Hello,

I buy equipment for a group of county fire and rescue services. We need a small, unarmed quadcopter with a gimbal camera, so that the officer in charge can look over a roof, a flood or a search area within minutes. We will tender for 300 a year. Bids are judged on price and on what crews can mend themselves: a bent leg or a chipped propeller must be changed at the roadside with hand tools.

It stands ready to fly in a vehicle locker 750 mm square and 500 mm high. Take-off mass must stay under 4 kg, the limit of our pilots' licence. Our flight times assume 1.8 kg without battery and 480 W in a hover. We own the batteries: 29.6 V, up to 1.3 kg, with an XT90 plug, each held by two 20 mm straps. Changing one must need no tools.

The camera must see straight down and 20° above the horizon, turn 130° to each side at 90°/s, and keep the picture level up to 35° of bank. It must clear the ground by 50 mm. The craft should hold its place hands-off, also under trees where satellites are lost. A short circuit in the camera or video must not stop flight control, and the battery must not hide the control radio's antennas.

We fly in dry weather from 0 to 40 °C. A level landing at 2 m/s must do no damage.

The builder is a small drone workshop. It cannot work carbon laminate, and the budget pays for eight moulds or casting dies at most. We aim for 4,000 euros each, without batteries.

Regards,
Group procurement

The designer's answer:

Places are in mm from the floor under the middle of the four rotors: x forward, y left, z up.

**1. What the rotors must lift**

Without carbon laminate I estimate 2.15 kg for the craft, so 3.45 kg with the heaviest battery. Each rotor then hovers at 3.45 × 9.81 / 4 = 8.5 N. The structure is sized for three cases:
- One rotor at 30 N, where the flight controller caps it. Its full thrust would be 46 N.
- The battery pressing on the deck with 43 N in a full climb, 3.4 times its weight.
- The 2 m/s landing.

**2. Propellers sized by the locker and the camera**

- I choose two-blade 280 mm propellers on a 586 mm motor diagonal. Neighbouring motors are 414 apart, so the craft sweeps 414 + 280 = 694 mm. That fits the locker unfolded, and folding arms would only add play.
- The left and right discs leave a lane of 414 - 280 = 134 mm. The nose that carries the camera is 128 wide and fits it.
- 305 mm propellers with the same lane would sweep 744 mm, which leaves 3 mm a side in the locker.
- 203 mm propellers raise the ideal hover power from 253 to 350 W, and 254 mm ones to 279 W. Even then 279 / (480 - 21) = 61% of the power that the electronics leave would have to reach the air, more than such drives manage.
- Three blades 280 mm across, 65% efficient at 517 rad/s, would ask 253 / (4 × 0.65 × 517) = 0.19 N m of motors rated 0.16, so there are two.

**3. Arms**

- Each arm is a drawn 7075-T6 tube, 16 across with a 1 mm wall (section modulus 166 mm³). At the outer saddle of its root clamp, full thrust gives 46 × 235 / 166 = 65 MPa.
- The landing governs. I estimate 300 MPa against a yield of about 480, still to be tested. That leaves out the 4.2 mm peg holes, whose peak stress must be worked out first. A 12 mm tube of the same wall would be only 40% as stiff, so the motors would sway more.
- The motor leads run inside the tube. Pegs of 4 mm at both ends key it against twist and pull.

**4. Where the moulds go**

- The two root clamp halves (600 of each a year) and the motor mount (1,200) are moulded in PA6-GF30, because they grip the tubes and repeat. The rubber foot is the fourth mould.
- The leg socket is also needed 1,200 times, but its curved lead way and its bore at 17° would need slides in a mould. It is printed in PA12.
- In all, 22 kinds of piece are printed. Moulding them would break both the budget for moulds and the price.

**5. Two plates, one warm and one insulating**

- Two plates 40 mm apart sandwich the root clamps and share the arms' bending.
- The lower one is 2 mm aluminium 5052, because the 8 W video unit lies on it and the speed controller stands over its cooling slots.
- The deck is 2 mm phenolic laminate, lighter and insulating. The battery sits on it over foam, and two straps pass through slots.
- The plug sits in a window of the left wall. Pulling it is the only isolation; there is no switch.

**6. Hanging the camera ahead of the body**

- From cover to chin the gimbal is 123 mm tall. Under the body, whose floor is at z 157, it would clear the ground by 34 mm. Ahead of the body it clears 63 and can look up past the nose.
- The nose plate carries four posts, and these carry a lower plate. Four silicone balls stand on that plate and bear the upper plate with the gimbal, so they work in compression. They are rated 4 × 200 g for about 430 g at rest. A full climb brings 3.4 × 430 = 1,460 g for seconds, beyond that rating, so it needs balls rated 1,460 / 4 = 365 g or a stop, then a test.
- The pan arm is cast in A356, some forty times as stiff as printed nylon, so that it does not sway within the control band.
- The rear half of the ball is cast too, to shed the camera's 3 W. The gap pad drops 3 × 0.001 / (6 × 0.00016) = 3 K.

**7. Three axes, one motor type**

One hollow-shaft direct-drive motor, 32 × 11, serves all three axes: 30 mN m rated, 60 peak, 120°/s. One type costs less to buy and stock. To reach full speed in 0.1 s takes 21 rad/s². With each link's whole mass at its farthest point, the torques are:

| Axis | To accelerate, at most | Rated |
|---|---|---|
| Pan | 23 mN m | 30 |
| Roll | 10 mN m | 30 |
| Tilt | 7 mN m | 30 |

Ball and yoke (275 g) sit 0.5 mm off the roll axis. That adds 1.3 mN m at rest and 4.6 in a full climb. A brass counterweight and a brass axle offset the tilt motor and the rear shell.

**8. Power, faults and position**

- A hover at 480 W draws 16 A. The battery leads are rated 24 A.
- A regulator makes 12 V and 5 V behind a 2 A fuse. Four outputs, each limited to 1 A, part the gimbal, the video, flight control and the remaining sensors.
- The compass and satellite receiver sit in the tail, 127 mm behind the battery plug. A visual positioning unit with a downward camera looks at the ground from the belly.

**9. Control antennas above the battery**

A 6 mm rod carries a bow-tie board and two wire rods at z 370, well above the deck. They are not tuned yet.

**10. Cables**

- The gimbal loom passes through the hollow shafts and lies in covered channels. Only supply, a serial link and the video coax go on to the ball.
- Pan is taken as twist, mostly over 33 mm of loom, so the loom is a wearing part.

**Making**

- Printed in PA12: walls, nose, mast fittings, yoke, front shell, camera carrier, covers.
- Moulded: root clamps, motor mount, foot.
- Investment cast: pan arm and rear shell, with two wax dies.
- Laser-cut aluminium: bottom plate and both damper plates. Routed laminate: deck, tail plate and belly plate.
- Sawn: tubes, legs, mast, rods, counterweight. Turned: ferrules, gimbal posts, tilt axle.
- Etched FR4 boards: flight controller, regulator, gimbal and ball controllers, angle sensors, bow tie.
- Bought: motors, propellers, speed controller, cameras, radios, dampers, fasteners.

**Assembly and service**

1. Build each arm with its motor and leg, the leads passed through the tube.
2. Set the lower clamps on the bottom plate, lay in the arms, and bolt down the upper clamps.
3. Fit and solder the speed controller, then fit the regulator, video unit, rear wall, flight controller and front wall.
4. Build the inside of the ball first, then the gimbal from its base outward. Bolt the nose plate, with the gimbal under it, to its bracket.
5. Close the body with the deck and mast, then add tail and belly. Propellers go on last.

A leg comes off with one M3 bolt and a propeller with one M5 nut. A new arm is bench work: the tail, the deck, the flight controller and an upper clamp come off, and three motor leads are unsoldered.

**Check against the brief**

| Target | Verdict |
|---|---|
| Locker 750 × 750 × 500 | Met: 694 × 694 × 427 |
| Under 4 kg at take-off | Met by estimate, 3.45 kg; to be weighed |
| 1.8 kg without battery | Missed by about 0.35 kg; carbon in place of the 113 cm³ of aluminium tube, rod and plate would save only 113 × (2.8 - 1.6) = 136 g. The miss costs (3.45 / 3.10)^1.5 = 1.17 times the hover power. Question to the buyer: may the weight stay, and the hover take more than 480 W? |
| 480 W in a hover | Probably missed, to be tested. The electronics take 12 × 1.3 + 5 × 1 = 21 W. With the heaviest battery the ideal is 253 W, so 253 / 459 = 55% of the rest must reach the air, and 58% in the thinner air at 40 °C; about 53% is the most such drives reach. Mass must come off, or the buyer allow more power. Motor heat is to be tested too |
| Battery, straps, plug, no tools | Met: 22 mm slots take both 20 mm straps, and the XT90 pulls out by hand. The pack's size is to be asked |
| View and levelling | Met with the craft level: 90° down, 55° up, ±150° pan. Roll of ±40° covers the bank. With a tilt stop at 25° up, a view toward the low side of a 35° bank would end 10° below the horizon, so the stop opens to 35 + 20 = 55°; sideways the camera then looks through a turning propeller. There the nose's beam hides all above atan(82 / 46) = 61°, so it and the nose plate on it must be cut back or the picture zoomed in. Whether that picture serves, and whether the damper plates stay out of it, is to be tested. A front leg crosses the picture near 78° of pan. Toward the high side of a 35° bank the view ends 90 - 35 = 55° below the horizon; to see straight down, the pan must then turn ahead |
| 90°/s | Motors rated 120°/s; to be tested |
| 50 mm over the ground | Met: 63 level, 62 at full roll |
| Holding place without satellites | To be tested |
| Short circuit in camera or video | Separate limited supplies; to be tested |
| Antennas clear of the battery | Met toward the horizon for packs under 313 - 206 = 107 mm tall. From below and ahead the pack is in the way; the mast may have to grow. Tuning and range to be tested |
| 0 to 40 °C | To be tested |
| Landing at 2 m/s | To be tested, once the stress at the peg holes is worked out |
| Roadside repair | Met for legs and propellers |
| Eight moulds or dies | Met: six |
| 300 a year at 4,000 euros | Not costed; parts and labour must be priced before the bid. Printed small pieces, one gimbal motor type and plain drawn stock serve it |

Besides the dampers, two weak spots remain. Under full thrust on one rotor, the slotted deck and the lower root clamp would have an estimated margin of only 0.99, and a broken arm drops the craft on whoever is below. So the flight controller caps each rotor at 30 N, which gives 46 × 0.99 / 30 = 1.5. A full climb takes 29 N, so it eases off to steer, and the root still needs a load test, also at 40 °C and in cycles. The life of the twisting loom is unknown; turning it through ±150° until it fails must set its replacement interval before release.

Next:
1. Set the cap for these propellers and load an arm root; no release before it holds.
2. Measure the hover and how hot the motors get in it; release waits.
3. Check the view at 55° up, the dampers in a full climb and the life of the loom; release waits.
4. Ask the buyer about the weight, hover power and pack size; this holds up only the bid.

design.py (build123d, millimetres) builds the pieces and their assembly, and ends with product, the parts list, where each made piece names the folder of its shop programs. Its other words: bodies: what moves as one, the first standing still; joins: how the copies of a body hold; joints: a tree, each at 0 in the pose drawn; order: each copy with the way it comes from, and how far; show: about six seconds of the product at work; carries: the load of its use; yearly: how many are made in a year; spec: the ratings, loads, sizes and flows of such a product; drives: what moves each axis; tools: tool points with their payload; balances: it walks, flies, swims or balances; harnesses: wires and cables with their ends, holds and runs, cut to length. Part 1 of 3:

FILE: design.py
"""Eleven-inch observation quadcopter with a three-axis ball gimbal, without its battery pack. X is forward, Y left, Z up."""
import math

from build123d import *


# Fasteners
CLEAR = {1.6: 1.9, 2: 2.3, 2.5: 2.8, 3: 3.3}  # clearance holes
HEAD = {2: 3.8, 2.5: 4.5, 3: 5.5}  # ISO 4762 heads
KEY = {2: 1.5, 2.5: 2, 3: 2.5}
NUT = {2: (4, 1.6), 2.5: (5, 2), 3: (5.5, 2.4)}  # ISO 4032: across flats, height
INSERT_D, INSERT_L = 4, 4  # M3 heat-set insert
PILOT = {1.6: 1.3, 2.2: 1.75}  # holes for thread-forming screws
PITCH = {1.6: 0.35, 2: 0.4}

# Arms
ARM_R, ARM_Z = 293, 175
ARM_ANGLES = (45, 135, 225, 315)
ROTORS = ("front left rotor", "rear left rotor", "rear right rotor", "front right rotor")
BLADE_ANGLES = (107, 76, 44, 13)
TUBE_D = 16
TUBE_WALL, TUBE_ROOT, TUBE_PAST = 1, 40, 2
TUBE_L = ARM_R + TUBE_PAST - TUBE_ROOT
CLAMP_BORE, CLAMP_GAP = 16.1, 0.6
PEG_D, PEG_HOLE, ROOT_PEG, TIP_PEG = 4, 4.2, 51, -11.5  # pegs in the clamps key each tube against twist and pull
TUBE_BUSH = (12, 14.3, 5)  # keeps the motor leads off the tube's cut ends
PEG_TIP = TUBE_D / 2 - TUBE_WALL - 0.3
TUBE_HOLES = (ROOT_PEG - TUBE_ROOT, ARM_R + TIP_PEG - TUBE_ROOT)
MOUNT_H, MOUNT_IN, MOUNT_OUT = 17, -18, 18.5
MOUNT_T, MOUNT_NUT_SEAT, DRAFT = 4, 14, 0.7
MOUNT_PLAN = [(MOUNT_OUT, 6.5), (7, 14), (MOUNT_IN, 12.5)]
MOUNT_BOLTS = [(-1, 13.7), (-1, -13.7), (-14, 11.5), (-14, -11.5)]
MOUNT_BOSS_D, MOUNT_FLANGE, CLAMP_WASHER = 7.8, 7, (2.7, 6, 0.5)
EAR_GAP = 0.25  # the leg socket's ears land on the mount once the tube is squeezed by 0.15; bolts at 0.15 N m
LEAD_X, LEAD_BEND = 11.5, 10  # where the motor leads drop into the tube

# Legs, measured along the leg from the arm's axis
LEG_SPLAY, LEG_D = 17, 6
SOCKET_END, LEG_BOLT_AT, LEG_BOLT_SEAT = 42, 18.5, 5.5
FERRULE_D, FERRULE_TOP, FERRULE_L = 8, 13, 31
FERRULE_BORE, FERRULE_DEEP, FERRULE_HOLE = 6.1, 19, 3.2
LEG_TOP, LEG_L = FERRULE_TOP + FERRULE_L - FERRULE_DEEP, 154
FOOT_D, FOOT_NECK = 13.6, 11.5
FOOT_AT = (ARM_Z - FOOT_D / 2) / math.cos(math.radians(LEG_SPLAY))

# Motors and propellers
BELL_D, BELL_Z, BELL_TOP, PROP_SEAT = 37.2, 7, 28.5, 32
MOTOR_PCD, MOTOR_FOOT, SHAFT_D, SHAFT_TOP = 19, 4, 5, 46.5
MOTOR_BEARINGS = (1.5, 21)
PROP_D, PROP_PITCH, HUB_D, HUB_H = 280, 114, 15, 7
BLADE = [(5, 9, 4, 0, 0), (12, 13, 3, 0, 0), (24, 18, 2.4, 0.5, 0.1), (40, 22, 2.1, 1, 0.4), (57, 24, 1.8, 1, 0.8), (77, 24, 1.5, 0.5, 1.2),
         (97, 21, 1.3, 0, 1.6), (115, 17, 1.1, -1, 1.8), (130, 12, 0.9, -2.5, 2), (PROP_D / 2, 5, 0.7, -4, 2)]  # radius, chord, thickness, sweep, rise

# Body
PLATE_T, FLOOR_Z, BODY_H, WALL = 2, 159, 40, 2
BOTTOM_Z, DECK_Z = FLOOR_Z - PLATE_T, FLOOR_Z + BODY_H
DECK_TOP = DECK_Z + PLATE_T
BODY_FRONT, BODY_REAR, BODY_Y, ROOT_X = 115, -124, 36, 54
FRONT_POSTS, REAR_POSTS = [(110, 32), (110, -32)], [(-120, 32), (-120, -32)]
ROOT_POINTS = [(39, 36), (0, 48), (-39, 36)]
ROOT_SCREWS = ROOT_POINTS + [(-x, -y) for x, y in ROOT_POINTS]
ROOT_FACE, ROOT_HALF = 60, 16.5
ROOT_LOWER, ROOT_UPPER = (FLOOR_Z - ARM_Z, FLOOR_Z - ARM_Z), (DECK_Z - ARM_Z, 11)  # reach of each half and of its jaws
ROOT_BOLTS, ROOT_SEAT, ROOT_NUT = [(51, 12.3), (51, -12.3)], 7.5, -10  # along and across the arm; from its axis
ROOT_SADDLE, ROOT_POCKET = 4.5, 6.44  # width of the saddles; mouth of a nut pocket across corners, which narrows to grip the nut
DECK_PLAN = [(117, 38), (104, 38), (104, 33), (82, 33), (82, 39), (64, 43), (40, 43), (0, 54), (-40, 42), (-78, 42), (-82, 37), (-125, 37)]
BOTTOM_PLAN = [(BODY_FRONT, 36.5), (ROOT_X, 36.5), (44, 41), (0, 54), (-44, 41), (-ROOT_X, 36.5), (-124.5, 36.5)]
STRAP_X, STRAP_Y, STRAP_SLOT, GUIDE_H = (-25, 30), 19, (22, 3.6), 4.5  # two 20 mm battery straps pass through pad and deck
STRAP_SLOTS = [(x, side * STRAP_Y) for x in STRAP_X for side in (1, -1)]
PAD_PLAN, PAD_T = [(65, 27), (40, 28), (2, 40), (-34, 29), (-48, 29)], 5
WINDOW_X, WINDOW_W, WINDOW_Z, WINDOW_TOP, WINDOW_NECK = -70, 24, 175, 196.5, 8
PLUG_Y, PLUG_Z, PLUG_SIZE = 33.5, 190.8, (21, 20, 10)  # mouth and body of the XT90 battery plug in the window
PLUG_FLANGE, PLUG_SHROUD = (29, 3, 16), 10
CRADLE_SCREWS = [(WINDOW_X + x, 26.5) for x in (-11, 11)]  # hold the plug's cradle on the bottom plate
WINDOW_DEEP = 8
BULKHEAD_X, BULKHEAD_Z, TIE_BAR_Y = 64, (166, 193), -10
GIMBAL_LEAD_Z, TAIL_LEAD_Z = 178, 195  # holes in the end walls
BELLY_LEAD = (0, -35)

# Tail
TAIL_PLAN, TAIL_T = [(-115, 37), (-128, 37), (-232, 23)], 2.5
TAIL_SCREWS = [(-211, 16), (-211, -16)]
TAIL_HOLES = [(x, y) for x in (-140, -158) for y in (-10, 0, 10)]
TAIL_BOX, TAIL_BOX_H, TAIL_NUT_SEAT = (-216, -184, 21), 11, 8.5
STICK_AT, STICK_L, STICK_SPLAY, STICK_RAKE = (-145, 23, 171), 97, 32, 6
STICK_REACH = BODY_REAR - STICK_AT[0] - 3
SMA_D = 6.35  # SMA, 1/4-36

# Belly
BELLY_GAP = 10
BELLY_Z = BOTTOM_Z - BELLY_GAP - PLATE_T
BELLY_PLAN = [(30, 14), (43, 32), (43, 39), (0, 53), (-43, 39), (-43, 32), (-38, 18), (-52, 13)]
VISION_X, VISION_SIZE = -9, (42, 44, 9)
VISION_SCREWS = [(VISION_X + x, y) for x in (-17, 17) for y in (-18, 18)]
DOWN_X, DOWN_Z, DOWN_SIZE = -49, 120, 14
DOWN_SCREWS = [(-45, 6.5), (-45, -6.5)]

# Electronics in the body
BOARD_T, STACK_PITCH, GROMMET_H = 1.6, 30.5, 4
STACK_SPACERS = (6, 12)
ESC_SIZE, ESC_Z = 42, FLOOR_Z + STACK_SPACERS[0] + (GROMMET_H - BOARD_T) / 2
ESC_PADS, ESC_PAD_Y, ESC_BATTERY = (3, 6.8, 10.6), 18.5, (-18.5, 6)  # the battery pads are 8 wide
FLIGHT_SIZE, FLIGHT_Z = (56, 42), ESC_Z + GROMMET_H + STACK_SPACERS[1]
REGULATOR_X, REGULATOR_SIZE, REGULATOR_PITCH = 87, (34, 54), (25, 45)
REGULATOR_Z = FLOOR_Z + STACK_SPACERS[0]
VIDEO_X, VIDEO_SIZE, VIDEO_PITCH = -88, (42, 32, 13), 25.5
RECEIVER_AT, RECEIVER_SIZE = (-76, -BODY_Y + WALL, 184), (24, 5, 18)
CAPACITOR_X, CAPACITOR_D, CAPACITOR_L = -30, 10, 20

# Mast
MAST_X, MAST_D, MAST_Z, MAST_L = -96, 6, 219, 150
MAST_BOLT_Z, MAST_SOCKET_TOP, MAST_BASE_T = 213, 238, 6
MAST_SCREWS = [(10, 10.5), (10, -10.5), (-13.5, 10.5), (-13.5, -10.5)]
MAST_LEAD = (-103, -22)
HEAD_Z, HEAD_HALF, HEAD_SEAT = 370, 7.5, 4
HEAD_PROFILE = [(12, 12), (-6, 12), (-10, 9.5), (-62, 9.5), (-62, -7), (-13, -7), (-3, -13.5), (12, -13.5)]
HEAD_SCREWS = [(4, 8.5), (-7, -5.5), (-29, 0), (-56, 2)]
BOW_X, BOW_H, BOW_W, BOW_WAIST, BOW_T = -29, 100, 50, 9, 2
BOW_FEED = 5  # solder pads above the centre
ROD_AT, ROD_D, ROD_L, ROD_SWEEP = (-47, 1.5, -3.5), 1.8, 205, 11

# Nose; the plans lie in the nose's own plane, which rises toward the front
NOSE_Z, NOSE_RISE, NOSE_H, NOSE_SKIN, BEAM_H = 187, 4, 8, 2.5, 7
NOSE_PLAN = [(93, 30), (86, 51), (87, 64), (30, 63), (1.2, 35)]
BEAM_PLAN = [(1.2, 36), (30, 63), (87, 64), (87, 50), (72, 52), (36, 51), (1.2, 22)]
NOSE_BOLTS = [(80, 57), (80, -57), (36, 57), (36, -57)]
NOSE_SEATS = (4.5, 4.5, 6.5, 6.5)
NOSE_FLANGE, CHIN_H = 4, 6
NOSE_SCREWS = [(y, z) for y in (16, -16) for z in (164, 181)]

# Gimbal
PAN_X, PAN_Z = 174.5, 155
BALL_X, BALL_Z, BALL_D, BALL_FLAT = 191.5, 102, 78, 32
FRONT_WALL, REAR_WALL = 1.8, 1.5  # of the ball
BALL_SEAM = 0.15  # between the rims, so that the posts squeeze the carrier
PAN_RANGE, ROLL_RANGE, TILT_RANGE = (-150, 150), (-40, 40), (-55, 90)
LUG, OVERTRAVEL = 10, 4  # degrees: half a stop lug, and the room beyond the range
POST_PITCH, POST_D, POST_L, POST_TAP = (25, 60), 4, 36, 6
DAMPER_PITCH, DAMPER_D, DAMPER_H, DAMPER_NECK = (54, 47), 14, 10, 7
CRADLE_Z, CRADLE_T, BASE_T = 154.5, 1.5, 2
BASE_Z = CRADLE_Z + CRADLE_T + DAMPER_H
BASE_TOP = BASE_Z + BASE_T
COVER_SIZE = (47, 35, 18)
SMALL_BOARD_T, GIMBAL_BOARD, GIMBAL_PITCH, GIMBAL_STANDOFF = 1, (43, 31), (36, 23), 10
LOOM_HOLE, LOOM_TIE, LEAD_NOTCH = 8, [(7.5, side * 2.6) for side in (1, -1)], (5, 3.5)  # ways through the gimbal board, and the holes of its cable tie
GIMBAL_BOARD_Z = BASE_TOP + GIMBAL_STANDOFF
DRIVE_D, DRIVE_H, DRIVE_BORE, STATOR_PCD, ROTOR_PCD = 32, 11, 5.5, 19, 16  # hollow-shaft gimbal motor
DRIVE_LEAD, LEAD_HOLE, DRIVE_SEAT, ANGLE_BOARD_D, ANGLE_BOARD_BORE = 11.3, 5, 2, 27, 13
ANGLE_MAGNET, MAGNET_Z, ANGLE_CHIP_R = (6.96, 12, 4), 1.5, 9.3  # N42 ring, magnetised across: 46 to 112 mT at the chip
PAN_D, PAN_CUP = 37.5, 10.5
ROLL_D, ROLL_BORE, ROLL_REAR, ROLL_FACE = 35.2, 33, -70.5, -47  # x from the ball's centre
CAP_T, CAP_PCD, CAP_TAP, FILM_T = 1.2, 31.6, 4.4, 0.5
PAN_ARM_W, PAN_ARM_KNEE, PAN_ARM_CREST = 18, 30, (-45.5, 48.5)
PAN_HOLLOW, PAN_CAP_D, CHANNEL_W, ARM_COVER_W, SHAFT_WAY = 32, 34.6, 5.8, 14.8, 7
YOKE_LINER_H, YOKE_LINER_END = 8.4, 125
YOKE_H, YOKE_LEFT, YOKE_RIGHT, TILT_FACE = 16, 43, -43, -39
YOKE_BOSS_D, YOKE_DISC_D, YOKE_COVER_X = 24, 34, -26
YOKE_SCREWS = [(0, 9.3), (0, -9.3), (-22.5, 5.3), (-22.5, -5.3)]
AXLE_D, AXLE_HUB, AXLE_FLANGE, AXLE_L, AXLE_Y = 8, 12, 14, 9.5, 27
BEARING_SEAT, MOTOR_WAY = 16.15, DRIVE_D + 1.2  # in the ball's flats
AXLE_SEAT = AXLE_D - 0.03  # slides in the 688 bearing, which is the floating one
AXLE_STEPS = [(AXLE_SEAT / 2 - 0.3, 0), (AXLE_SEAT / 2, 0.3), (AXLE_SEAT / 2, 5), (5, 5), (5, 5.5), (AXLE_HUB / 2, 6), (AXLE_HUB / 2, AXLE_L - 1), (AXLE_FLANGE / 2, AXLE_L - 1)]
SHELL_PITCH, SHELL_SEAT, SHELL_TAP, RIB_T = (48, 40), 4, 5.5, 3
BALL_GROOVES = ((-22, 38), (-15, 48), (15, 48), (22, 38))  # y, and degrees forward from crown and chin
LENS_D, WINDOW_D, WINDOW_AT = 35, 28, 29.5
FACE_PANEL = [(15, 23.5), (23, 15), (20.5, 8)]
CAMERA_W, CAMERA_REAR, CAMERA_FRONT, CAMERA_PITCH = 30, -26, 14, (18, 20)
INERTIAL_SIZE, INERTIAL_AT, INERTIAL_PITCH = (30, 34), (0, 0, 19.5), 25
HEAT_PAD, HEAT_PAD_Z = (1, 16, 10), 4  # gap pad between the camera's back and the rear shell
WEIGHT_BAR, WEIGHT_L, WEIGHT_MITRE, WEIGHT_AT = (12, 25), 12.5, 35, (11, 22, -1.5)  # balances roll and tilt
WEIGHT_SCREWS, WEIGHT_TAP = [(3, 3), (9, 3)], 5
LINER_D = 6.4  # nylon liner where the pan motor's leads pass the plate
SHAFT_LINER, PAN_LINER_L = (5, DRIVE_BORE + 0.1), 20.5  # nylon tube keeps the loom off the metal of pan shaft, pan arm and tilt axle
CUP_LINER, CUP_LINER_AT = (4, 4.4, 4), (-36.2, 0, 46.25)  # where the loom leaves the pan arm's cup
ANGLE_PADS = (0, -10)
ARM_BUSH, YOKE_BUSH, BUSH_L = (-64.75, 0, 18), (-15, 39.5, 0), 4  # grip the loom in the channels

# Nets of the sockets, from pin 1 on
PINS = {
    "power": ["+12V", "+12V_VIDEO", "+5V", "+5V_AUX", "GND", "GND", "GND", "GND"],
    "speed controller": ["VBAT", "GND", "M1", "M2", "M3", "M4", "ISENSE", "ESC_RX"],
    "gimbal": ["+12V", "GND", "GIM_TX", "GIM_RX", "VIDEO", "SCREEN"],
    "video": ["+12V_VIDEO", "GND", "VID_TX", "VID_RX", "GND", "VIDEO", "SCREEN"],  # seven ways: the 5 V compass plug beside it has six
    "compass": ["+5V_AUX", "GND", "POS_TX", "POS_RX", "SCL", "SDA"],
    "receiver": ["+5V", "GND", "RC_TX", "RC_RX"],
    "vision": ["+5V_AUX", "GND", "VIS_TX", "VIS_RX"],
    "ball": ["+12V", "+12V", "GND", "GND", "BALL_TX", "BALL_RX", "VIDEO", "SCREEN"],
    "camera": ["+12V", "GND", "CAM_TX", "CAM_RX", "VIDEO", "SCREEN"],
    **{f"{axis.lower()} motor": [f"{axis}_{phase}" for phase in "UVW"] for axis in ("PAN", "ROLL", "TILT")},
    **{f"{axis.lower()} angle": ["+3V3_AUX", "GND", f"{axis}_ANGLE"] for axis in ("PAN", "ROLL", "TILT")},
}

ADD, CUT, KEEP = Mode.ADD, Mode.SUBTRACT, Mode.INTERSECT
CENTRE = [(0, 0)]
SIDE, END = Plane.XZ, Plane.YZ  # sketches in (x, z) grow toward -y; sketches in (y, z) grow toward +x
NOSE = Pos(BODY_FRONT, 0, NOSE_Z) * Rot(0, -NOSE_RISE, 0)
LEG = Rot(0, -LEG_SPLAY, 0)


# Patterns
def grid(dx, dy, x=0):
    return [(x + i * dx / 2, j * dy / 2) for i in (1, -1) for j in (1, -1)]


def polar(r, angle):
    return r * math.cos(math.radians(angle)), r * math.sin(math.radians(angle))


def circle_of(pcd, count=4, start=45):
    return [polar(pcd / 2, start + 360 * k / count) for k in range(count)]


def both_sides(half):
    return half + [(x, -y) for x, y in reversed(half)]


# Features, each added to or cut from the part being built
def outline(points, r=0):
    with BuildSketch() as sketch:
        turning = sum(a[0] * b[1] - b[0] * a[1] for a, b in zip(points, points[1:] + points[:1]))
        Polygon(*(points if turning > 0 else points[::-1]), align=None)
        if r:
            fillet(sketch.vertices(), r)
    return sketch.sketch


def slab(points, z0, z1, r=0, on=Plane.XY, mode=ADD):
    extrude(on.offset(min(z0, z1)) * outline(points, r), abs(z1 - z0), dir=on.z_dir, mode=mode)


def drafted(points, z0, z1, r=0, on=Plane.XY, mode=ADD):
    """A slab that narrows from z0 toward z1."""
    face = (on.offset(z0) * outline(points, r)).face()
    extrude(face if z1 > z0 else -face, abs(z1 - z0), taper=DRAFT, mode=mode)


def block(x0, x1, y0, y1, z0, z1, r=0, on=Plane.XY, mode=ADD):
    slab([(x0, y0), (x1, y0), (x1, y1), (x0, y1)], z0, z1, r, on, mode)


def boss(d, z0, z1, at=CENTRE, on=Plane.XY, mode=ADD):
    with Locations(*[on.location * Pos(x, y, (z0 + z1) / 2) for x, y in at]):
        Cylinder(d / 2, abs(z1 - z0), mode=mode)


def bore(d, z0, z1, at=CENTRE, on=Plane.XY):
    boss(d, z0, z1, at, on, CUT)


def cone(d0, z0, d1, z1, at=CENTRE, on=Plane.XY, mode=CUT):
    (z0, d0), (z1, d1) = sorted([(z0, d0), (z1, d1)])
    with Locations(*[on.location * Pos(x, y, (z0 + z1) / 2) for x, y in at]):
        Cone(d0 / 2, d1 / 2, z1 - z0, mode=mode)


def tapped(d, depth, at, on):
    """Blind holes under the plane, drilled four pitches past their thread."""
    bore(d, -depth, 0, at, on)
    bore(d - PITCH[d], -depth - 4 * PITCH[d], 0, at, on)


def hexagon(flats, z0, z1, at=CENTRE, on=Plane.XY, mode=ADD):
    for x, y in at:
        slab([(x + u, y + v) for u, v in circle_of(flats / math.cos(math.pi / 6), 6, 0)], z0, z1, on=on, mode=mode)


def turned(profile, on=Plane.XY, start=0, end=360, mode=ADD):
    """A profile of (radius, height), revolved about the plane's normal."""
    revolve(on.location * Rot(0, 0, start) * (Plane.XZ * outline(profile)), Axis(on.origin, on.z_dir), end - start, mode=mode)


def ring(inside, outside, z0, z1, on=Plane.XY, start=0, end=360, mode=ADD):
    turned([(inside / 2, z0), (outside / 2, z0), (outside / 2, z1), (inside / 2, z1)], on, start, end, mode)


def cut_strap_slots(depth):
    with BuildSketch() as slots:
        with Locations(*STRAP_SLOTS):
            SlotOverall(*STRAP_SLOT)  # for 20 mm battery webbing
    extrude(slots.sketch, depth, mode=CUT)


def make_deck():
    with BuildPart() as deck:
        slab(both_sides(DECK_PLAN), 0, PLATE_T, 2)
        bore(CLEAR[3], 0, PLATE_T, FRONT_POSTS + REAR_POSTS + ROOT_SCREWS + [(MAST_X + x, y) for x, y in MAST_SCREWS])
        bore(8, 0, PLATE_T, [MAST_LEAD])
        cut_strap_slots(PLATE_T)
    return deck.part


def make_bottom_plate():
    with BuildPart() as plate:
        slab(both_sides(BOTTOM_PLAN), 0, PLATE_T, 4)
        bore(CLEAR[3], 0, PLATE_T, FRONT_POSTS + REAR_POSTS + ROOT_SCREWS + CRADLE_SCREWS + grid(STACK_PITCH, STACK_PITCH) + grid(*REGULATOR_PITCH, REGULATOR_X))
        bore(CLEAR[2], 0, PLATE_T, grid(VIDEO_PITCH, VIDEO_PITCH, VIDEO_X))
        bore(8, 0, PLATE_T, [BELLY_LEAD])
        with BuildSketch():  # cooling slots
            with Locations((0, 0), (45, 0), (REGULATOR_X, 0)):
                with GridLocations(0, 8, 1, 5):
                    SlotOverall(20, 4)
        extrude(amount=PLATE_T, mode=CUT)
    return plate.part


def make_tail_plate():
    with BuildPart() as plate:
        slab(both_sides(TAIL_PLAN), 0, TAIL_T, 4)
        bore(CLEAR[3], 0, TAIL_T, REAR_POSTS + TAIL_HOLES + TAIL_SCREWS)
    return plate.part


def make_belly_plate():
    with BuildPart() as plate:
        slab(both_sides(BELLY_PLAN), 0, PLATE_T, 3)
        bore(CLEAR[3], 0, PLATE_T, ROOT_SCREWS)
        bore(2.5, 0, PLATE_T, VISION_SCREWS + DOWN_SCREWS)
        bore(8, 0, PLATE_T, [BELLY_LEAD])
    return plate.part


def make_battery_pad():
    with BuildPart() as pad:
        slab(both_sides(PAD_PLAN), 0, PAD_T, 6)
        cut_strap_slots(PAD_T)
    return pad.part


def make_strap_guide():  # leads a strap under the deck from one slot to the other, and shuts the slots off from the boards
    x, y = STRAP_SLOT[0] / 2, STRAP_Y + STRAP_SLOT[1] / 2
    with BuildPart() as guide:
        block(-y - 1, y + 1, -GUIDE_H, 10, -x - 2.5, x + 2.5, GUIDE_H - 0.2, END)
        block(-y, y, 1 - GUIDE_H, 10, -x, x, GUIDE_H - 1.2, END, CUT)
        block(-30, 30, -30, 30, 0, 10, mode=CUT)
    return guide.part


# Root clamps, moulded: each half holds a front and a rear arm; origin where the arms' axes meet
ROOT_ARMS = [Plane(Rot(0, 0, a)) for a in ARM_ANGLES[:2]]


def root_clamp_hollow(high, jaw):
    """Pockets and saddles, open to the split face"""
    up, inner, outer = math.copysign(1, high), TUBE_ROOT + ROOT_SADDLE, ROOT_FACE - ROOT_SADDLE
    with BuildPart() as hollow:
        arm = ROOT_ARMS[0]
        drafted([(40.8, 26), (outer, -1.1), (outer, -7), (60.3, -12), (53.6, -18.7), (inner, -9.6), (inner, 8), (40.8, 11)], 0, high - up * 3, 1.2, arm)
        drafted([(inner + 1, 13.8), (57.4, 13.8), (57.4, 8), (outer - 0.6, 4.5), (outer - 0.6, -5), (inner + 1, -5)], 0, jaw - up * 3, 0.7, arm)
        drafted([(49.7, -12), (52.3, -12), (52.3, 12), (49.7, 12)], high, -up, on=arm, mode=CUT)  # rib between the bolts
        cone(9.8, high, 9.2, -up, ROOT_BOLTS, arm)
        cone(9, high, 8.6, high - up * 7.5, ROOT_POINTS[:1])
        cone(5.6, high, 5, -up, [(ROOT_PEG, 0)], arm)
        turned([(0, 36), (6.75, 37), (6.75, TUBE_ROOT), (CLAMP_BORE / 2, TUBE_ROOT), (CLAMP_BORE / 2, ROOT_FACE + 3), (0, ROOT_FACE + 4)],
               Plane(arm.location * END.location))  # with a shoulder for the tube, open for the leads
        bore(PEG_D, up * PEG_TIP, up * 9, [(ROOT_PEG, 0)], arm)
        mirror(about=END)
    return hollow.part


def root_clamp_half(high, jaw):
    """high and jaw: how far the half and its jaws reach from the arms' axes."""
    split = math.copysign(CLAMP_GAP / 2, high)
    half = [(44, 40), (ROOT_X - 0.2, BODY_Y), (ROOT_X - 0.2, 22), (32, 22), (6, 48)]
    drafted([(0, 53)] + half + [(-x, y) for x, y in reversed(half)], split, high, 1.5)
    cone(8.6, split, 8, high, ROOT_POINTS[1:2], mode=ADD)
    for arm, way in zip(ROOT_ARMS, (1, -1)):
        drafted([(47, -11 * way), (ROOT_FACE, -11 * way), (ROOT_FACE, ROOT_HALF * way), (47, ROOT_HALF * way)], split, jaw, 1, arm)
    add(root_clamp_hollow(high, jaw), mode=CUT)
    for arm in ROOT_ARMS:
        cone(3.2, 0, 3.7, high, ROOT_BOLTS, arm)
    cone(3.2, 0, 3.7, high, ROOT_POINTS[1:2])
    bore(INSERT_D, high - math.copysign(INSERT_L + 1.5, high), high, ROOT_POINTS)


def make_lower_root_clamp():
    with BuildPart() as clamp:
        root_clamp_half(*ROOT_LOWER)
        for arm in ROOT_ARMS:
            for x, y in ROOT_BOLTS:  # nut pockets
                drafted([(x + u, y + v) for u, v in circle_of(ROOT_POCKET, 6, 0)], ROOT_LOWER[0], ROOT_NUT, on=arm, mode=CUT)
    return clamp.part


def make_upper_root_clamp():
    high, jaw = ROOT_UPPER
    with BuildPart() as clamp:
        for arm in ROOT_ARMS:
            for z, reach, wide in ((jaw - 1, ROOT_FACE - 0.2, 6), (high - 1, 54, 5.6)):  # gusset
                with BuildSketch(arm.offset(z)):
                    with Locations((reach - 3, 0)):
                        Rectangle(6, wide)
            loft()
        root_clamp_half(high, jaw)
        for arm in ROOT_ARMS:
            cone(6, ROOT_SEAT, 6.4, high, ROOT_BOLTS, arm)
    return clamp.part


# Body: the front and rear walls have their origin on the floor of the body, under the rotors' centre
def wall_shell(end, posts):
    """Two side walls and an end wall, with a column round each corner standoff."""
    way = math.copysign(1, end)
    block(way * 40, end, -BODY_Y, BODY_Y, 0, BODY_H, 5)
    block(way * 30, end - way * WALL, WALL - BODY_Y, BODY_Y - WALL, 0, BODY_H, 3, mode=CUT)
    block(0, way * ROOT_X, -50, 50, 0, BODY_H, mode=CUT)
    boss(9, 0, BODY_H, posts)
    bore(5.4, 0, BODY_H, posts)
    cone(6.4, 0, 5.4, 0.5, posts)


def make_front_wall():
    screws = [(y, z - FLOOR_Z) for y, z in NOSE_SCREWS]
    lead = GIMBAL_LEAD_Z - FLOOR_Z
    with BuildPart() as wall:
        wall_shell(BODY_FRONT, FRONT_POSTS)
        block(104, BODY_FRONT + 2, -38, 38, BODY_H - 3.5, BODY_H, 2)  # brow under the deck's front edge
        bore(5.4, 0, BODY_H, FRONT_POSTS)
        boss(9, BODY_FRONT - 7, BODY_FRONT, screws, END)
        bore(INSERT_D, BODY_FRONT - 5.5, BODY_FRONT, screws, END)
        block(-6, 6, lead - 3.5, lead + 3.5, BODY_FRONT - WALL, BODY_FRONT, 2, END, CUT)
        bore(CLEAR[3], -BODY_Y, BODY_Y, [(BULKHEAD_X, z - FLOOR_Z) for z in BULKHEAD_Z], SIDE)
    return wall.part


def make_bulkhead():  # ties the front side walls together and carries the looms
    inner = BODY_Y - WALL
    screws = [(0, z - FLOOR_Z) for z in BULKHEAD_Z]
    with BuildPart() as bulkhead:
        block(-1.2, 1.2, -inner, inner, 0, BODY_H - 0.3)
        for z0, z1 in ((4, 19), (23, 36)):
            block(-25, 25, z0, z1, -2, 2, 3, END, CUT)
        block(0, 10, TIE_BAR_Y - 1.5, TIE_BAR_Y + 1.5, 19, 23)  # bar for a cable tie
        block(8.5, 10, TIE_BAR_Y - 3, TIE_BAR_Y + 3, 19, 23)
        for side in (1, -1):
            block(-4, 4, side * (inner - 7), side * inner, 0, BODY_H - 0.3, 1)
            bore(INSERT_D, -side * (inner - 5.5), -side * inner, screws, SIDE)
    return bulkhead.part


def make_rear_wall():
    x0, x1, sill = WINDOW_X - WINDOW_W / 2, WINDOW_X + WINDOW_W / 2, WINDOW_Z - FLOOR_Z
    wide, thick, high = PLUG_FLANGE
    half, face, middle, rear = PLUG_SIZE[0] / 2 + 0.2, PLUG_Y - PLUG_SHROUD, PLUG_Z - FLOOR_Z, 2 * WINDOW_X + ROOT_X
    with BuildPart() as wall:
        wall_shell(BODY_REAR, REAR_POSTS)
        # The XT90's cradle stands on two screwed feet; a slot takes the plug's flange, and the deck shuts it
        block(rear, -ROOT_X, 22, BODY_Y - 1, 0, BODY_H)
        block(WINDOW_X - 6.5, WINDOW_X + 6.5, 22, BODY_Y - WALL, 0, sill - WALL, mode=CUT)
        block(rear, -ROOT_X, face - thick - 3.2, face, middle - high / 2 - 3, BODY_H)
        block(WINDOW_X - wide / 2 - 0.15, WINDOW_X + wide / 2 + 0.15, face - thick - 0.1, face + 0.1, middle - high / 2, BODY_H, mode=CUT)
        slab([(face - thick - 0.7, BODY_H), (face + 0.7, BODY_H), (face - thick / 2, BODY_H - thick / 2 - 0.7)], WINDOW_X - wide / 2 - 0.15, WINDOW_X + wide / 2 + 0.15, on=END, mode=CUT)
        block(WINDOW_X - half, WINDOW_X + half, 0, BODY_Y - WALL, middle - PLUG_SIZE[2] / 2, BODY_H, mode=CUT)
        bore(INSERT_D, 0, INSERT_L + 1.5, CRADLE_SCREWS)
        block(x0, x1, sill, WINDOW_TOP - FLOOR_Z, -BODY_Y, WINDOW_DEEP - BODY_Y, 3, SIDE, CUT)  # window
        block(WINDOW_X - WINDOW_NECK / 2, WINDOW_X + WINDOW_NECK / 2, BODY_Y - WINDOW_DEEP, BODY_Y, middle, BODY_H, mode=CUT)
        bore(6.6, BODY_REAR, BODY_REAR + WALL, [(side * STICK_AT[1], STICK_AT[2] - FLOOR_Z) for side in (1, -1)], END)
        block(-5, 5, TAIL_LEAD_Z - FLOOR_Z - 3, BODY_H + 3, BODY_REAR, BODY_REAR + WALL, 2, END, CUT)
    return wall.part


def make_tail_housing():
    (x0, x1, y), (nut_x, nut_y) = TAIL_BOX, TAIL_SCREWS[0]
    with BuildPart() as housing:
        block(x0, x1, -y, y, 0, TAIL_BOX_H, 2)
        block(x0 + 1.5, x1 - 1.5, 1.5 - y, y - 1.5, 1.5, TAIL_BOX_H, 1, mode=CUT)
        for side in (1, -1):
            block(x0 + 1, x0 + 9.5, side * (y - 9.7), side * (y - 1), 1, TAIL_BOX_H, 1.2)
            block(nut_x - 2.85, nut_x + 2.85, side * (nut_y - 3.3), side * y, TAIL_NUT_SEAT - 2.7, TAIL_NUT_SEAT, mode=CUT)  # nut slot
        bore(CLEAR[3], 2, TAIL_BOX_H, TAIL_SCREWS)
        block(x1 - 2, x1, -5.5, 5.5, 2, TAIL_BOX_H, mode=CUT)  # for the plug
    return housing.part


def make_camera_bracket():
    """Origin at the lower rim, on the downward camera's axis."""
    top, half = BELLY_Z - DOWN_Z, DOWN_SIZE / 2
    with BuildPart() as bracket:
        slab([(-9, 0), (9, 0), (9, top), (-3, top), (-3, 19), (-9, 10)], -10, 10, 1, SIDE)
        block(-half - 0.2, half + 0.2, -half - 0.15, half + 0.15, 0, 10, mode=CUT)
        block(-2, 10, -3.5, 3.5, 10, top, mode=CUT)  # cable way
        bore(CLEAR[2], -10, 10, [(0, 6)], SIDE)
        for side in (1, -1):
            bore(4.3, side * 8.5, side * 10, [(0, 6)], SIDE)
        bore(PILOT[2.2], top - 8.5, top, [(x - DOWN_X, y) for x, y in DOWN_SCREWS])
    return bracket.part


# Arms and legs: the motor mount is moulded, the leg socket printed; both have their origin where the motor's axis meets the arm's, with x outward
def make_arm_tube():
    with BuildPart() as tube:
        ring(TUBE_D - 2 * TUBE_WALL, TUBE_D, 0, TUBE_L)
        bore(PEG_HOLE, -TUBE_D, TUBE_D, [(0, z) for z in TUBE_HOLES], END)
    return tube.part


def cut_chin(inset=0):
    """The slope under the motor."""
    slab([(x - inset, z) for x, z in ((MOUNT_OUT, 11), (13, 0), (11.5, -6), (30, -6), (30, 11))], -20, 20, on=SIDE, mode=CUT)


def motor_mount_openings():
    """What is open to the top: the slot for the leads, the nut pockets and the room for the shaft's collar"""
    with BuildPart() as openings:
        drafted([(LEAD_X - 4, -5.2), (LEAD_X + 4.7, -5.2), (LEAD_X + 4.7, 5.2), (LEAD_X - 4, 5.2)], MOUNT_H, 0, 3.5)
        cut_chin(1.8)
        hexagon(NUT[2.5][0] + 0.2, MOUNT_NUT_SEAT, MOUNT_H, MOUNT_BOLTS)
        boss(9, MOUNT_H - 2, MOUNT_H)
    return openings.part


def make_motor_mount():
    split = CLAMP_GAP / 2
    with BuildPart() as hollow:
        drafted(both_sides([(11.5, 8.2), (6.4, 11.6), (MOUNT_IN + 2.4, 10.2)]), 0, MOUNT_H - MOUNT_T, 1)
        for x in (TIP_PEG, -1):  # ribs that bear on the tube
            drafted([(x - 1.3, -13), (x + 1.3, -13), (x + 1.3, 13), (x - 1.3, 13)], MOUNT_H, -1, mode=CUT)
        cone(MOUNT_BOSS_D, MOUNT_H, MOUNT_BOSS_D - 0.4, -1, MOUNT_BOLTS)
        cone(5.2, MOUNT_H, 4.8, -1, [(TIP_PEG, 0)])
    with BuildPart() as mount:
        drafted(both_sides(MOUNT_PLAN), MOUNT_H, split, 4)
        cut_chin()
        cone(MOUNT_BOSS_D + 0.2, MOUNT_H, MOUNT_BOSS_D - 0.2, split, MOUNT_BOLTS, mode=ADD)
        add(hollow.part, mode=CUT)
        add(motor_mount_openings(), mode=CUT)
        bore(CLAMP_BORE, MOUNT_IN - 1, TUBE_PAST, on=END)
        boss(PEG_D, PEG_TIP, 9, [(TIP_PEG, 0)])
        cone(3.1, 0, 2.7, MOUNT_H, MOUNT_BOLTS)
        bore(CLEAR[3], 0, MOUNT_H, circle_of(MOTOR_PCD))  # 3115 motor base: four M3 on 19
    return mount.part


def make_leg_socket():
    leg = Plane(LEG)
    bend = Plane(Pos(LEAD_X - LEAD_BEND, 0, LEAD_BEND) * SIDE.location)
    across = Plane(LEG * Pos(0, 0, -LEG_BOLT_AT) * SIDE.location)
    with BuildPart() as socket:
        for along, deep, wide in ((4.2, 21, 22), (8, 17, 17), (12, 14.5, 15), (16, 13.4, 14.4), (20, 13, 14.2)):
            with BuildSketch(leg.offset(-along)):
                RectangleRounded(deep, wide, 4.5)
        loft()
        block(-6.5, 6.5, -7.1, 7.1, -SOCKET_END, -20, 4.5, leg)
        slab(both_sides(MOUNT_PLAN), -MOUNT_FLANGE, -CLAMP_GAP / 2, 4)
        cut_chin()
        boss(MOUNT_BOSS_D, -MOUNT_FLANGE, CLAMP_GAP / 2 - EAR_GAP, MOUNT_BOLTS)
        ring(10, 22, MOUNT_IN, 1, END, 190, 350)  # saddle under the tube
        slab([(-17.5, -8), (-16.5, -22.5), (-11, -22.5), (-11, -15.5), (-9.5, -13), (-6.5, -12), (-3.5, -13), (-1, -17), (1, -8)], -5.5, 5.5, 0.8, SIDE)  # spur
        hexagon(8.4, 0, 8.3, on=across)
        bore(CLAMP_BORE, MOUNT_IN - 1, TUBE_PAST, on=END)
        cone(CLAMP_BORE + 1, MOUNT_IN, CLAMP_BORE, MOUNT_IN + 0.5, on=END)
        ring(2 * LEAD_BEND - 8, 2 * LEAD_BEND + 8, -4.4, 4.4, bend, -90, 0, CUT)  # way of the motor leads
        boss(PEG_D - 0.1, -9, -PEG_TIP, [(TIP_PEG, 0)])
        bore(CLEAR[2.5], -MOUNT_H, 1, MOUNT_BOLTS)
        bore(CLAMP_WASHER[1] + 0.3, -MOUNT_H, -MOUNT_FLANGE, MOUNT_BOLTS)
        bore(FERRULE_D + 0.2, -SOCKET_END, -FERRULE_TOP, on=leg)
        cone(FERRULE_D + 1.2, -SOCKET_END, FERRULE_D + 0.2, 0.5 - SOCKET_END, on=leg)
        bore(CLEAR[3], -10, 10, on=across)
        bore(6, -10, -LEG_BOLT_SEAT, on=across)
        hexagon(5.7, LEG_BOLT_SEAT, 10, on=across, mode=CUT)
    return socket.part


def make_leg_ferrule():
    """Origin at the mouth."""
    with BuildPart() as ferrule:
        boss(FERRULE_D, 0, FERRULE_L)
        chamfer(ferrule.edges().filter_by(GeomType.CIRCLE), 0.3)
        bore(FERRULE_BORE, 0, FERRULE_DEEP)
        bore(FERRULE_HOLE, -5, 5, [(0, FERRULE_TOP + FERRULE_L - LEG_BOLT_AT)], SIDE)
    return ferrule.part


def round_bar(d, length):
    with BuildPart() as bar:
        boss(d, 0, length)
    return bar.part


def make_leg():
    return round_bar(LEG_D, LEG_L)


def make_foot():
    """Origin at the centre of the ball end."""
    r, floor = FOOT_D / 2, FOOT_AT - LEG_TOP - LEG_L
    with BuildPart() as foot:
        with BuildSketch(Plane.XZ):
            with BuildLine():
                ThreePointArc((0, -r), polar(r, -30), polar(r, 22))
                Polyline(polar(r, 22), (3.9, FOOT_NECK - 3), (3.8, FOOT_NECK), (LEG_D / 2, FOOT_NECK), (LEG_D / 2 - 0.1, floor), (0, floor), (0, -r))
            make_face()
        revolve(axis=Axis.Z)
    return foot.part


# Mast: foot and socket have their origin on the deck, the head at the height of the bow tie's centre, all on the mast's axis
MAST_BOLT = [(0, MAST_BOLT_Z - DECK_TOP)]


def make_mast_foot():
    with BuildPart() as foot:
        block(-18.8, 15, -15, 15, 0, MAST_BASE_T, 5)
        chamfer(foot.edges().group_by(Axis.Z)[-1], 0.8)
        slab([(-10, 3), (14, 3), (6, 17), (-6, 17)], -7.5, 7.5, 2, SIDE)  # cheeks
        block(-5.7, 5.7, -4.6, 4.6, MAST_BASE_T, 20, mode=CUT)
        bore(CLEAR[3], -8, 8, MAST_BOLT, SIDE)
        bore(CLEAR[3], 0, MAST_BASE_T, MAST_SCREWS)
    return foot.part


def make_mast_socket():
    top = MAST_SOCKET_TOP - DECK_TOP
    with BuildPart() as socket:
        block(-5.5, 5.5, -4.5, 4.5, MAST_BASE_T, top, 2)
        chamfer(socket.edges().group_by(Axis.Z)[0], 0.5)
        slab([(-4, 18), (-10, 18), (-9, top - 2), (-4, top - 2)], -2.5, 2.5, 1, SIDE)  # spine
        slab([(4, top - 11), (7.5, top - 9), (7.5, top - 3), (4, top - 2)], -2.5, 2.5, 0.6, SIDE)
        bore(MAST_D + 0.2, MAST_Z - DECK_TOP, top)
        cone(MAST_D + 0.2, top - 0.4, MAST_D + 1, top)
        bore(CLEAR[3], -8, 8, MAST_BOLT, SIDE)
    return socket.part


def make_mast():
    return round_bar(MAST_D, MAST_L)


def rod_place(side):
    x, y, z = ROD_AT
    return Pos(x, side * y, z) * Rot(0, 0, -side * ROD_SWEEP) * Rot(-side * 90, 0, 0)


def head_half(side):
    """The halves are bonded round the mast and squeeze the bow tie; side is 1 on the left."""
    rod = Plane(rod_place(side))
    with BuildSketch() as profile:
        add(outline(HEAD_PROFILE))
        fillet(profile.vertices().group_by(Axis.X)[0], 6)
        fillet(profile.vertices().filter_by(lambda v: v.X > -20), 1.5)
    extrude(SIDE.offset(-side * 0.2) * profile.sketch, HEAD_HALF - 0.2, dir=(0, side, 0))
    block(BOW_X - BOW_WAIST / 2 - 0.15, BOW_X + BOW_WAIST / 2 + 0.15, -BOW_T / 2, BOW_T / 2, -20, 20, mode=CUT)
    slab([(-6, side * HEAD_HALF), (-14, side * 6), (-70, side * 6), (-70, side * 9), (-6, side * 9)], -20, 20, mode=CUT)
    boss(5.5, 2, 8.5, on=rod)
    bore(ROD_D + 0.2, -2, 9, on=rod)
    bore(MAST_D + 0.1, -20, MAST_Z + MAST_L - HEAD_Z)
    bore(CLEAR[2], -9, 9, HEAD_SCREWS, SIDE)
    way = [(10.5, -15), (10.5, 0), (3, 5.5), (-10, 7.5), (-51, 7.5), (-51, -5.5), (-37, -5.5), (-34, 2.5), (-4, 0.5), (4.5, 0.5), (4.5, -15)]
    slab(way, 0, -side * 2.8, on=SIDE, mode=CUT)  # way of the leads


def make_left_head():
    with BuildPart() as head:
        head_half(1)
        bore(4.3, -9, -HEAD_SEAT, HEAD_SCREWS, SIDE)
    return head.part


def make_right_head():
    with BuildPart() as head:
        head_half(-1)
        hexagon(4.1, HEAD_SEAT, 9, HEAD_SCREWS, SIDE, CUT)
    return head.part


def make_bow_tie():  # a board with a copper wing at each end; not tuned
    half = [(BOW_H / 2, BOW_W / 2), (10, BOW_WAIST / 2), (-10, BOW_WAIST / 2), (-BOW_H / 2, BOW_W / 2)]
    eyes = [(BOW_H / 2 + 3.5, 0), (-BOW_H / 2 - 3.5, 0)]
    with BuildPart() as bow:
        with BuildSketch():
            add(outline(both_sides(half), 0.8))
            SlotCenterToCenter(2 * eyes[0][0], 7)
        extrude(amount=BOW_T)
        bore(4, 0, BOW_T, eyes)
        bore(2.2, 0, BOW_T)
    return bow.part


def make_rod():
    return round_bar(ROD_D, ROD_L)


# Nose: both pieces have their origin at the foot of the nose's plane, on the front wall
SLOPE = Plane(Rot(0, -NOSE_RISE, 0))


def make_nose_bracket():
    chin, screws = BOTTOM_Z - NOSE_Z, [(y, z - NOSE_Z) for y, z in NOSE_SCREWS]
    feet = [(x - BODY_FRONT, y) for x, y in FRONT_POSTS]
    with BuildPart() as bracket:
        slab(BEAM_PLAN, -BEAM_H, 0, 3, SLOPE)
        for x, y, z in ((2, 32, chin - 2), (70, 56.5, -0.5)):  # strut
            with BuildSketch(END.offset(x)):
                with Locations((y, z)):
                    RectangleRounded(8, 7.5, 1)
        loft()
        mirror(about=Plane.XZ)
        block(0, NOSE_FLANGE, -36.5, 36.5, chin - 1, -0.5)
        block(-11, NOSE_FLANGE + 1, -37.5, 37.5, chin - CHIN_H, chin, 3)
        block(-10, 10, chin + 4, -4, -1, 6, 3, END, CUT)
        bore(CLEAR[3], 0, NOSE_FLANGE, screws, END)
        bore(CLEAR[3], chin - CHIN_H, chin, feet)
        bore(6.2, chin - CHIN_H, chin - 3, feet)
        bore(CLEAR[3], -BEAM_H, 0, NOSE_BOLTS, SLOPE)
    return bracket.part


def make_nose_plate():  # printed with its rim and post bosses in one piece
    posts, foot = grid(*POST_PITCH, PAN_X - BODY_FRONT), CRADLE_Z + CRADLE_T + POST_L - NOSE_Z
    with BuildPart() as plate:
        slab(both_sides(NOSE_PLAN), 0, NOSE_H, 5, SLOPE)
        slab(both_sides([(110, 49), (73, 49), (70, 59), (46, 59), (42, 50), (24, 50), (5, 32)]), -1, NOSE_H - NOSE_SKIN, 2, SLOPE, CUT)
        boss(8, foot, foot + 10, posts)
        block(0, 100, -70, 70, NOSE_H, 20, on=SLOPE, mode=CUT)
        bore(CLEAR[2], foot, 20, posts)
        bore(4.3, foot + 3.5, 20, posts)
        bore(CLEAR[3], 0, NOSE_H, NOSE_BOLTS, SLOPE)
        for bolt, seat in zip(NOSE_BOLTS, NOSE_SEATS):
            bore(6.4, seat, NOSE_H, [bolt], SLOPE)
    return plate.part


# Gimbal base: origins on the pan axis
def make_gimbal_post():
    with BuildPart() as post:
        boss(POST_D, 0, POST_L)
        chamfer(post.edges().filter_by(GeomType.CIRCLE), 0.2)
        bore(2, 0, POST_TAP)
        bore(2, POST_L - POST_TAP, POST_L)
        bore(1.6, 0, POST_TAP + 1.5)
        bore(1.6, POST_L - POST_TAP - 1.5, POST_L)
    return post.part


def lobes(ends, width):
    """Arms from the centre to each of the ends."""
    with BuildSketch() as arms:
        for x, y in ends:
            SlotCenterPoint((x / 2, y / 2), (x, y), width)
    return arms.sketch


def make_lower_damper_plate():
    with BuildPart() as plate:
        with BuildSketch():
            RectangleRounded(48, 52, 8)
            RectangleRounded(POST_PITCH[0] + 8, POST_PITCH[1] + 8, 4)
            add(lobes(grid(*DAMPER_PITCH), DAMPER_D + 1))
        extrude(amount=CRADLE_T)
        bore(PAN_D + 4.5, 0, CRADLE_T)
        bore(DAMPER_NECK, 0, CRADLE_T, grid(*DAMPER_PITCH))
        bore(CLEAR[2], 0, CRADLE_T, grid(*POST_PITCH))
    return plate.part


def drive_seat(on):
    """Holes for a gimbal motor's stator, which lies under the plane: shaft, screws and leads."""
    bore(ANGLE_BOARD_BORE, 0, DRIVE_SEAT, on=on)
    bore(CLEAR[2], 0, DRIVE_SEAT, circle_of(STATOR_PCD), on)
    bore(LEAD_HOLE, 0, DRIVE_SEAT, [(0, DRIVE_LEAD)], on)


def make_upper_damper_plate():
    with BuildPart() as plate:
        with BuildSketch():
            RectangleRounded(COVER_SIZE[0] + 9, COVER_SIZE[1] + 5, 4)
            add(lobes(grid(*DAMPER_PITCH), DAMPER_D))
        extrude(amount=BASE_T)
        bore(DAMPER_NECK, 0, BASE_T, grid(*DAMPER_PITCH))
        bore(CLEAR[2], 0, BASE_T, grid(*GIMBAL_PITCH))
        drive_seat(Plane.XY)
        bore(LINER_D + 0.2, 0, BASE_T, [(0, DRIVE_LEAD)])
    return plate.part


def make_gimbal_cover():
    x, y, h = COVER_SIZE[0] / 2, COVER_SIZE[1] / 2, COVER_SIZE[2]
    board = GIMBAL_STANDOFF + SMALL_BOARD_T
    with BuildPart() as cover:
        block(-x, x, -y, y, 0, h, 5)
        fillet(cover.edges().group_by(Axis.Z)[-1], 2.5)
        block(1.5 - x, x - 1.5, 1.5 - y, y - 1.5, 0, h - 1.5, 3.5, mode=CUT)
        boss(5.4, board, h - 1, grid(*GIMBAL_PITCH))
        bore(CLEAR[2], board, h, grid(*GIMBAL_PITCH))
        block(-x - 1, 2 - x, -5.5, 5.5, 0, GIMBAL_STANDOFF + 0.3, mode=CUT)  # for the plug
        block(-4.5, 4.5, 4, 7, x - 2, x, 1.2, END, CUT)  # vent
    return cover.part


def make_pan_shroud():
    """Origin at the top face."""
    rim = PAN_Z + 2 - BASE_Z
    with BuildPart() as shroud:
        boss(PAN_D, rim, 0)
        extrude(lobes(grid(*GIMBAL_PITCH), 6), 2, dir=(0, 0, -1))
        bore(DRIVE_D + 1.5, rim, 0)
        ring(DRIVE_D + 1.5, PAN_D, rim - 2.4, rim, start=180 - LUG, end=180 + LUG)  # pan stop
        bore(CLEAR[2], -2, 0, grid(*GIMBAL_PITCH))
    return shroud.part


# Gimbal links: origins at the ball's centre. Each motor's frame has its stator face on z = 0 and its rotor below.
ROLL_SEAT = ROLL_FACE - DRIVE_H
TILT_SEAT = TILT_FACE + DRIVE_H
PAN_DRIVE = Plane((PAN_X - BALL_X, 0, BASE_Z - BALL_Z), (1, 0, 0), (0, 0, 1))
ROLL_DRIVE = Plane((ROLL_SEAT, 0, 0), (0, 0, 1), (-1, 0, 0))
TILT_DRIVE = Plane((0, TILT_SEAT, 0), (0, 0, -1), (0, 1, 0))
CAP_SCREWS = circle_of(CAP_PCD, 3, 30)
ROTOR_GRIP = (3.5, 3.5, 1.5)  # under the heads of the pan, roll and tilt rotor screws
ARM_BACK = ROLL_REAR + CAP_T
ARM_SLOPE = math.atan2(PAN_ARM_CREST[1] - PAN_ARM_KNEE, PAN_ARM_CREST[0] - ARM_BACK)
CAP_SEAT = Plane((ARM_BACK, 0, 0), (0, -1, 0), (-1, 0, 0))

ARM_COVER_SEAT = Plane(Pos(ARM_BACK, 0, PAN_ARM_KNEE) * Rot(0, -math.degrees(ARM_SLOPE), 0) * Pos(0, 0, -CAP_T))
SHELL_POSTS = Plane((-RIB_T / 2, 0, 0), (0, 1, 0), (1, 0, 0))
WEIGHT_FOOT = Plane((0, 0, -WEIGHT_BAR[1] / 2), (1, 0, 0), (0, 0, -1))
ARM_COVER_SCREWS = [(8, 5.2), (20, -5.2)]


def arm_cover_room(play=0):
    """All that lies behind and above the seat of the pan arm's cover"""
    x, z = PAN_ARM_CREST
    knee, crest = CAP_T * math.tan(math.pi / 4 - ARM_SLOPE / 2), CAP_T * math.tan(ARM_SLOPE / 2)
    with BuildPart() as room:
        block(-100, -36.5 + play, -ARM_COVER_W / 2 - play, ARM_COVER_W / 2 + play, ROLL_D / 2 + 0.3 - play, z + 1)
        slab([(ARM_BACK + CAP_T, 0), (ARM_BACK + CAP_T, PAN_ARM_KNEE - knee), (x + crest, z - CAP_T), (0, z - CAP_T), (0, 0)], -10, 10, 1.2, SIDE, CUT)
    return room.part


def pan_arm_neck():
    end, under = PAN_X - BALL_X - 10, PAN_Z - BALL_Z - PAN_CUP
    side = [(ARM_BACK, 10), (ARM_BACK, PAN_ARM_KNEE), PAN_ARM_CREST, (end, PAN_ARM_CREST[1]), (end, under), (-39, under), (-60, 25.5), (-60, 10)]
    slab(side, -PAN_ARM_W / 2, PAN_ARM_W / 2, 2.4, SIDE)


def pan_arm_channel():
    """The loom's way from the cup to the barrel, open to the rear"""
    floor, top = PAN_Z - BALL_Z - PAN_CUP + 1.5, PAN_ARM_CREST[1]
    with BuildPart() as channel:
        slab([(-100, 10), (-100, top), (-31, top), (-31, floor), (-39.5, floor), (-61.5, 26.2), (-61.5, 10)], -CHANNEL_W / 2, CHANNEL_W / 2, on=SIDE)
        boss(ANGLE_BOARD_D + 1, -100, ROLL_SEAT - DRIVE_SEAT, on=END)
        add(arm_cover_room(0.2))
    return channel.part


def pan_arm_body():
    face, swing = PAN_DRIVE.offset(-DRIVE_H), 180 - LUG - PAN_RANGE[1] - OVERTRAVEL
    with BuildPart() as arm:
        pan_arm_neck()
        chamfer(arm.faces().filter_by(Axis.Y).edges(), 0.8)
        turned([(0, -PAN_CUP), (PAN_D / 2 - 0.4, -PAN_CUP), (PAN_D / 2, 0.4 - PAN_CUP), (PAN_D / 2, -1), (11, -1), (11, 0), (0, 0)], face)
        ring(DRIVE_D + 1.5, PAN_D, -1, 1.4, face, -swing, swing)  # pan stop
        boss(ROLL_D, ARM_BACK, ROLL_FACE - 6.8, on=END)
        ring(ROLL_BORE, ROLL_D, ROLL_FACE - 6.8, ROLL_FACE - 3.6, END, 270 - LUG, 270 + LUG)  # roll stop
        bore(ROLL_BORE, ROLL_SEAT, ROLL_FACE, on=END)
        bore(PAN_HOLLOW, -PAN_CUP, -ROTOR_GRIP[0], on=face)
        bore(PAN_CAP_D + 0.4, -PAN_CUP, FILM_T - PAN_CUP, on=face)  # recess for the pan cap
        add(pan_arm_channel(), mode=CUT)
    return arm.part


def make_pan_arm():  # cast in aluminium, to keep the gimbal's first mode above its control band
    face = PAN_DRIVE.offset(-DRIVE_H)
    with BuildPart() as arm:
        add(pan_arm_body())
        drive_seat(ROLL_DRIVE)
        bore(SHAFT_WAY, -ROTOR_GRIP[0], 0, on=face)
        bore(CLEAR[2], -ROTOR_GRIP[0], 0, circle_of(ROTOR_PCD), face)
        tapped(1.6, CAP_TAP, CAP_SCREWS, CAP_SEAT)
        tapped(1.6, CAP_TAP, ARM_COVER_SCREWS, ARM_COVER_SEAT)
    return arm.part


def make_arm_cover():
    with BuildPart() as cover:
        pan_arm_neck()
        add(arm_cover_room(), mode=KEEP)
        bore(CLEAR[1.6], 0, CAP_T, ARM_COVER_SCREWS, ARM_COVER_SEAT)
        cone(3, CAP_T, CLEAR[1.6], CAP_T - 0.55, ARM_COVER_SCREWS, ARM_COVER_SEAT)
    return cover.part


def make_pan_cap():
    return round_bar(PAN_CAP_D, FILM_T)


def make_roll_cap():
    with BuildPart() as cap:
        boss(ROLL_D, 0, CAP_T)
        chamfer(cap.edges().group_by(Axis.Z)[0], 0.4)
        bore(CLEAR[1.6], 0, CAP_T, CAP_SCREWS)
        cone(3, 0, CLEAR[1.6], 0.55, CAP_SCREWS)
    return cap.part


def yoke_lining(high, start, end, mode=ADD):
    """A strip on the yoke's inner face, from y = start round the left corner to the angle end."""
    block(-40 - CAP_T, -40, start, 15, -high / 2, high / 2, mode=mode)
    ring(42, 42 + 2 * CAP_T, -high / 2, high / 2, Plane((-19, 15, 0)), end, 180, mode)


def make_yoke_liner():  # shuts the channel once the loom is laid in
    with BuildPart() as liner:
        yoke_lining(YOKE_LINER_H, -9, YOKE_LINER_END)
    return liner.part


def make_yoke():
    left, free = YOKE_LEFT - CAP_T, LUG + ROLL_RANGE[1] + OVERTRAVEL
    roll, tilt = ROLL_DRIVE.offset(-DRIVE_H), TILT_DRIVE.offset(-DRIVE_H)
    with BuildPart() as yoke:
        block(ROLL_FACE, 60, YOKE_RIGHT, YOKE_LEFT, -YOKE_H / 2, YOKE_H / 2, 20)
        block(-40, 70, TILT_FACE, 36, -YOKE_H, YOKE_H, 21, mode=CUT)
        block(0, 80, -50, 50, -YOKE_H, YOKE_H, mode=CUT)
        boss(ROLL_D, ROLL_FACE - 6.2, -40, on=END)
        ring(DRIVE_D, ROLL_D + 1, ROLL_FACE - 7, ROLL_FACE - 3, END, 270 - free, 270 + free, CUT)  # its ends are the roll stops
        bore(ROLL_BORE, ROLL_FACE - 7, ROLL_FACE, on=END)
        turned([(0, 0), (YOKE_DISC_D / 2, 0), (YOKE_DISC_D / 2, -3.4), (YOKE_DISC_D / 2 - 0.6, -4), (0, -4)], tilt)
        boss(YOKE_BOSS_D, -YOKE_LEFT, -BALL_FLAT - 0.8, on=SIDE)
        block(YOKE_COVER_X - 0.2, 20, left, 50, -20, 20, mode=CUT)  # rebate for the cover
        corner = [(x - 19, y + 15) for x, y in (polar(22.1, a) for a in range(180, 89, -15))]
        way = [(ROLL_FACE + 1.2, -3), (-41.1, -3), *corner, (0, 37.1), (0, 44), (-24, 44), (-24, 41.4), (-30, 41.4), (-35.5, 39.6), (-40, 36.3), (-44, 31), (ROLL_FACE + 1.2, 25)]
        slab(way, -CHANNEL_W / 2, CHANNEL_W / 2, mode=CUT)  # channel for the loom
        yoke_lining(YOKE_LINER_H + 0.4, -9.2, YOKE_LINER_END - 5, CUT)
        bore(SHAFT_WAY, -7, 0, on=roll)
        bore(AXLE_HUB + 0.2, -YOKE_LEFT, -BALL_FLAT, on=SIDE)
        bore(AXLE_FLANGE + 0.6, -YOKE_LEFT, 1 - AXLE_Y - AXLE_L, on=SIDE)
        ring(16.8, 26, -BALL_FLAT - 3.4, -BALL_FLAT, SIDE, -TILT_RANGE[1] - LUG - OVERTRAVEL, -TILT_RANGE[0] + LUG + OVERTRAVEL, CUT)  # its ends are the tilt stops
        bore(PILOT[1.6], -left, 4.8 - left, YOKE_SCREWS, SIDE)
        for seat, grip in ((roll, ROTOR_GRIP[1]), (tilt, ROTOR_GRIP[2])):
            bore(CLEAR[2], -7, 0, circle_of(ROTOR_PCD), seat)
            bore(4.2, -7, -grip, circle_of(ROTOR_PCD), seat)
        bore(YOKE_DISC_D - 3.6, -4, FILM_T - 4, on=tilt)  # recess for the tilt cap
    return yoke.part


def make_yoke_cover():
    with BuildPart() as cover:
        block(YOKE_COVER_X, 0, -YOKE_H / 2, YOKE_H / 2, 0, CAP_T)
        boss(YOKE_BOSS_D, 0, CAP_T)
        ring(AXLE_FLANGE - 3.6, AXLE_FLANGE, CAP_T, YOKE_LEFT - AXLE_Y - AXLE_L, start=-135, end=135)  # clamps the axle's flange
        bore(CLEAR[1.6], 0, CAP_T, YOKE_SCREWS)
        cone(3, 0, CLEAR[1.6], 0.55, YOKE_SCREWS)
    return cover.part
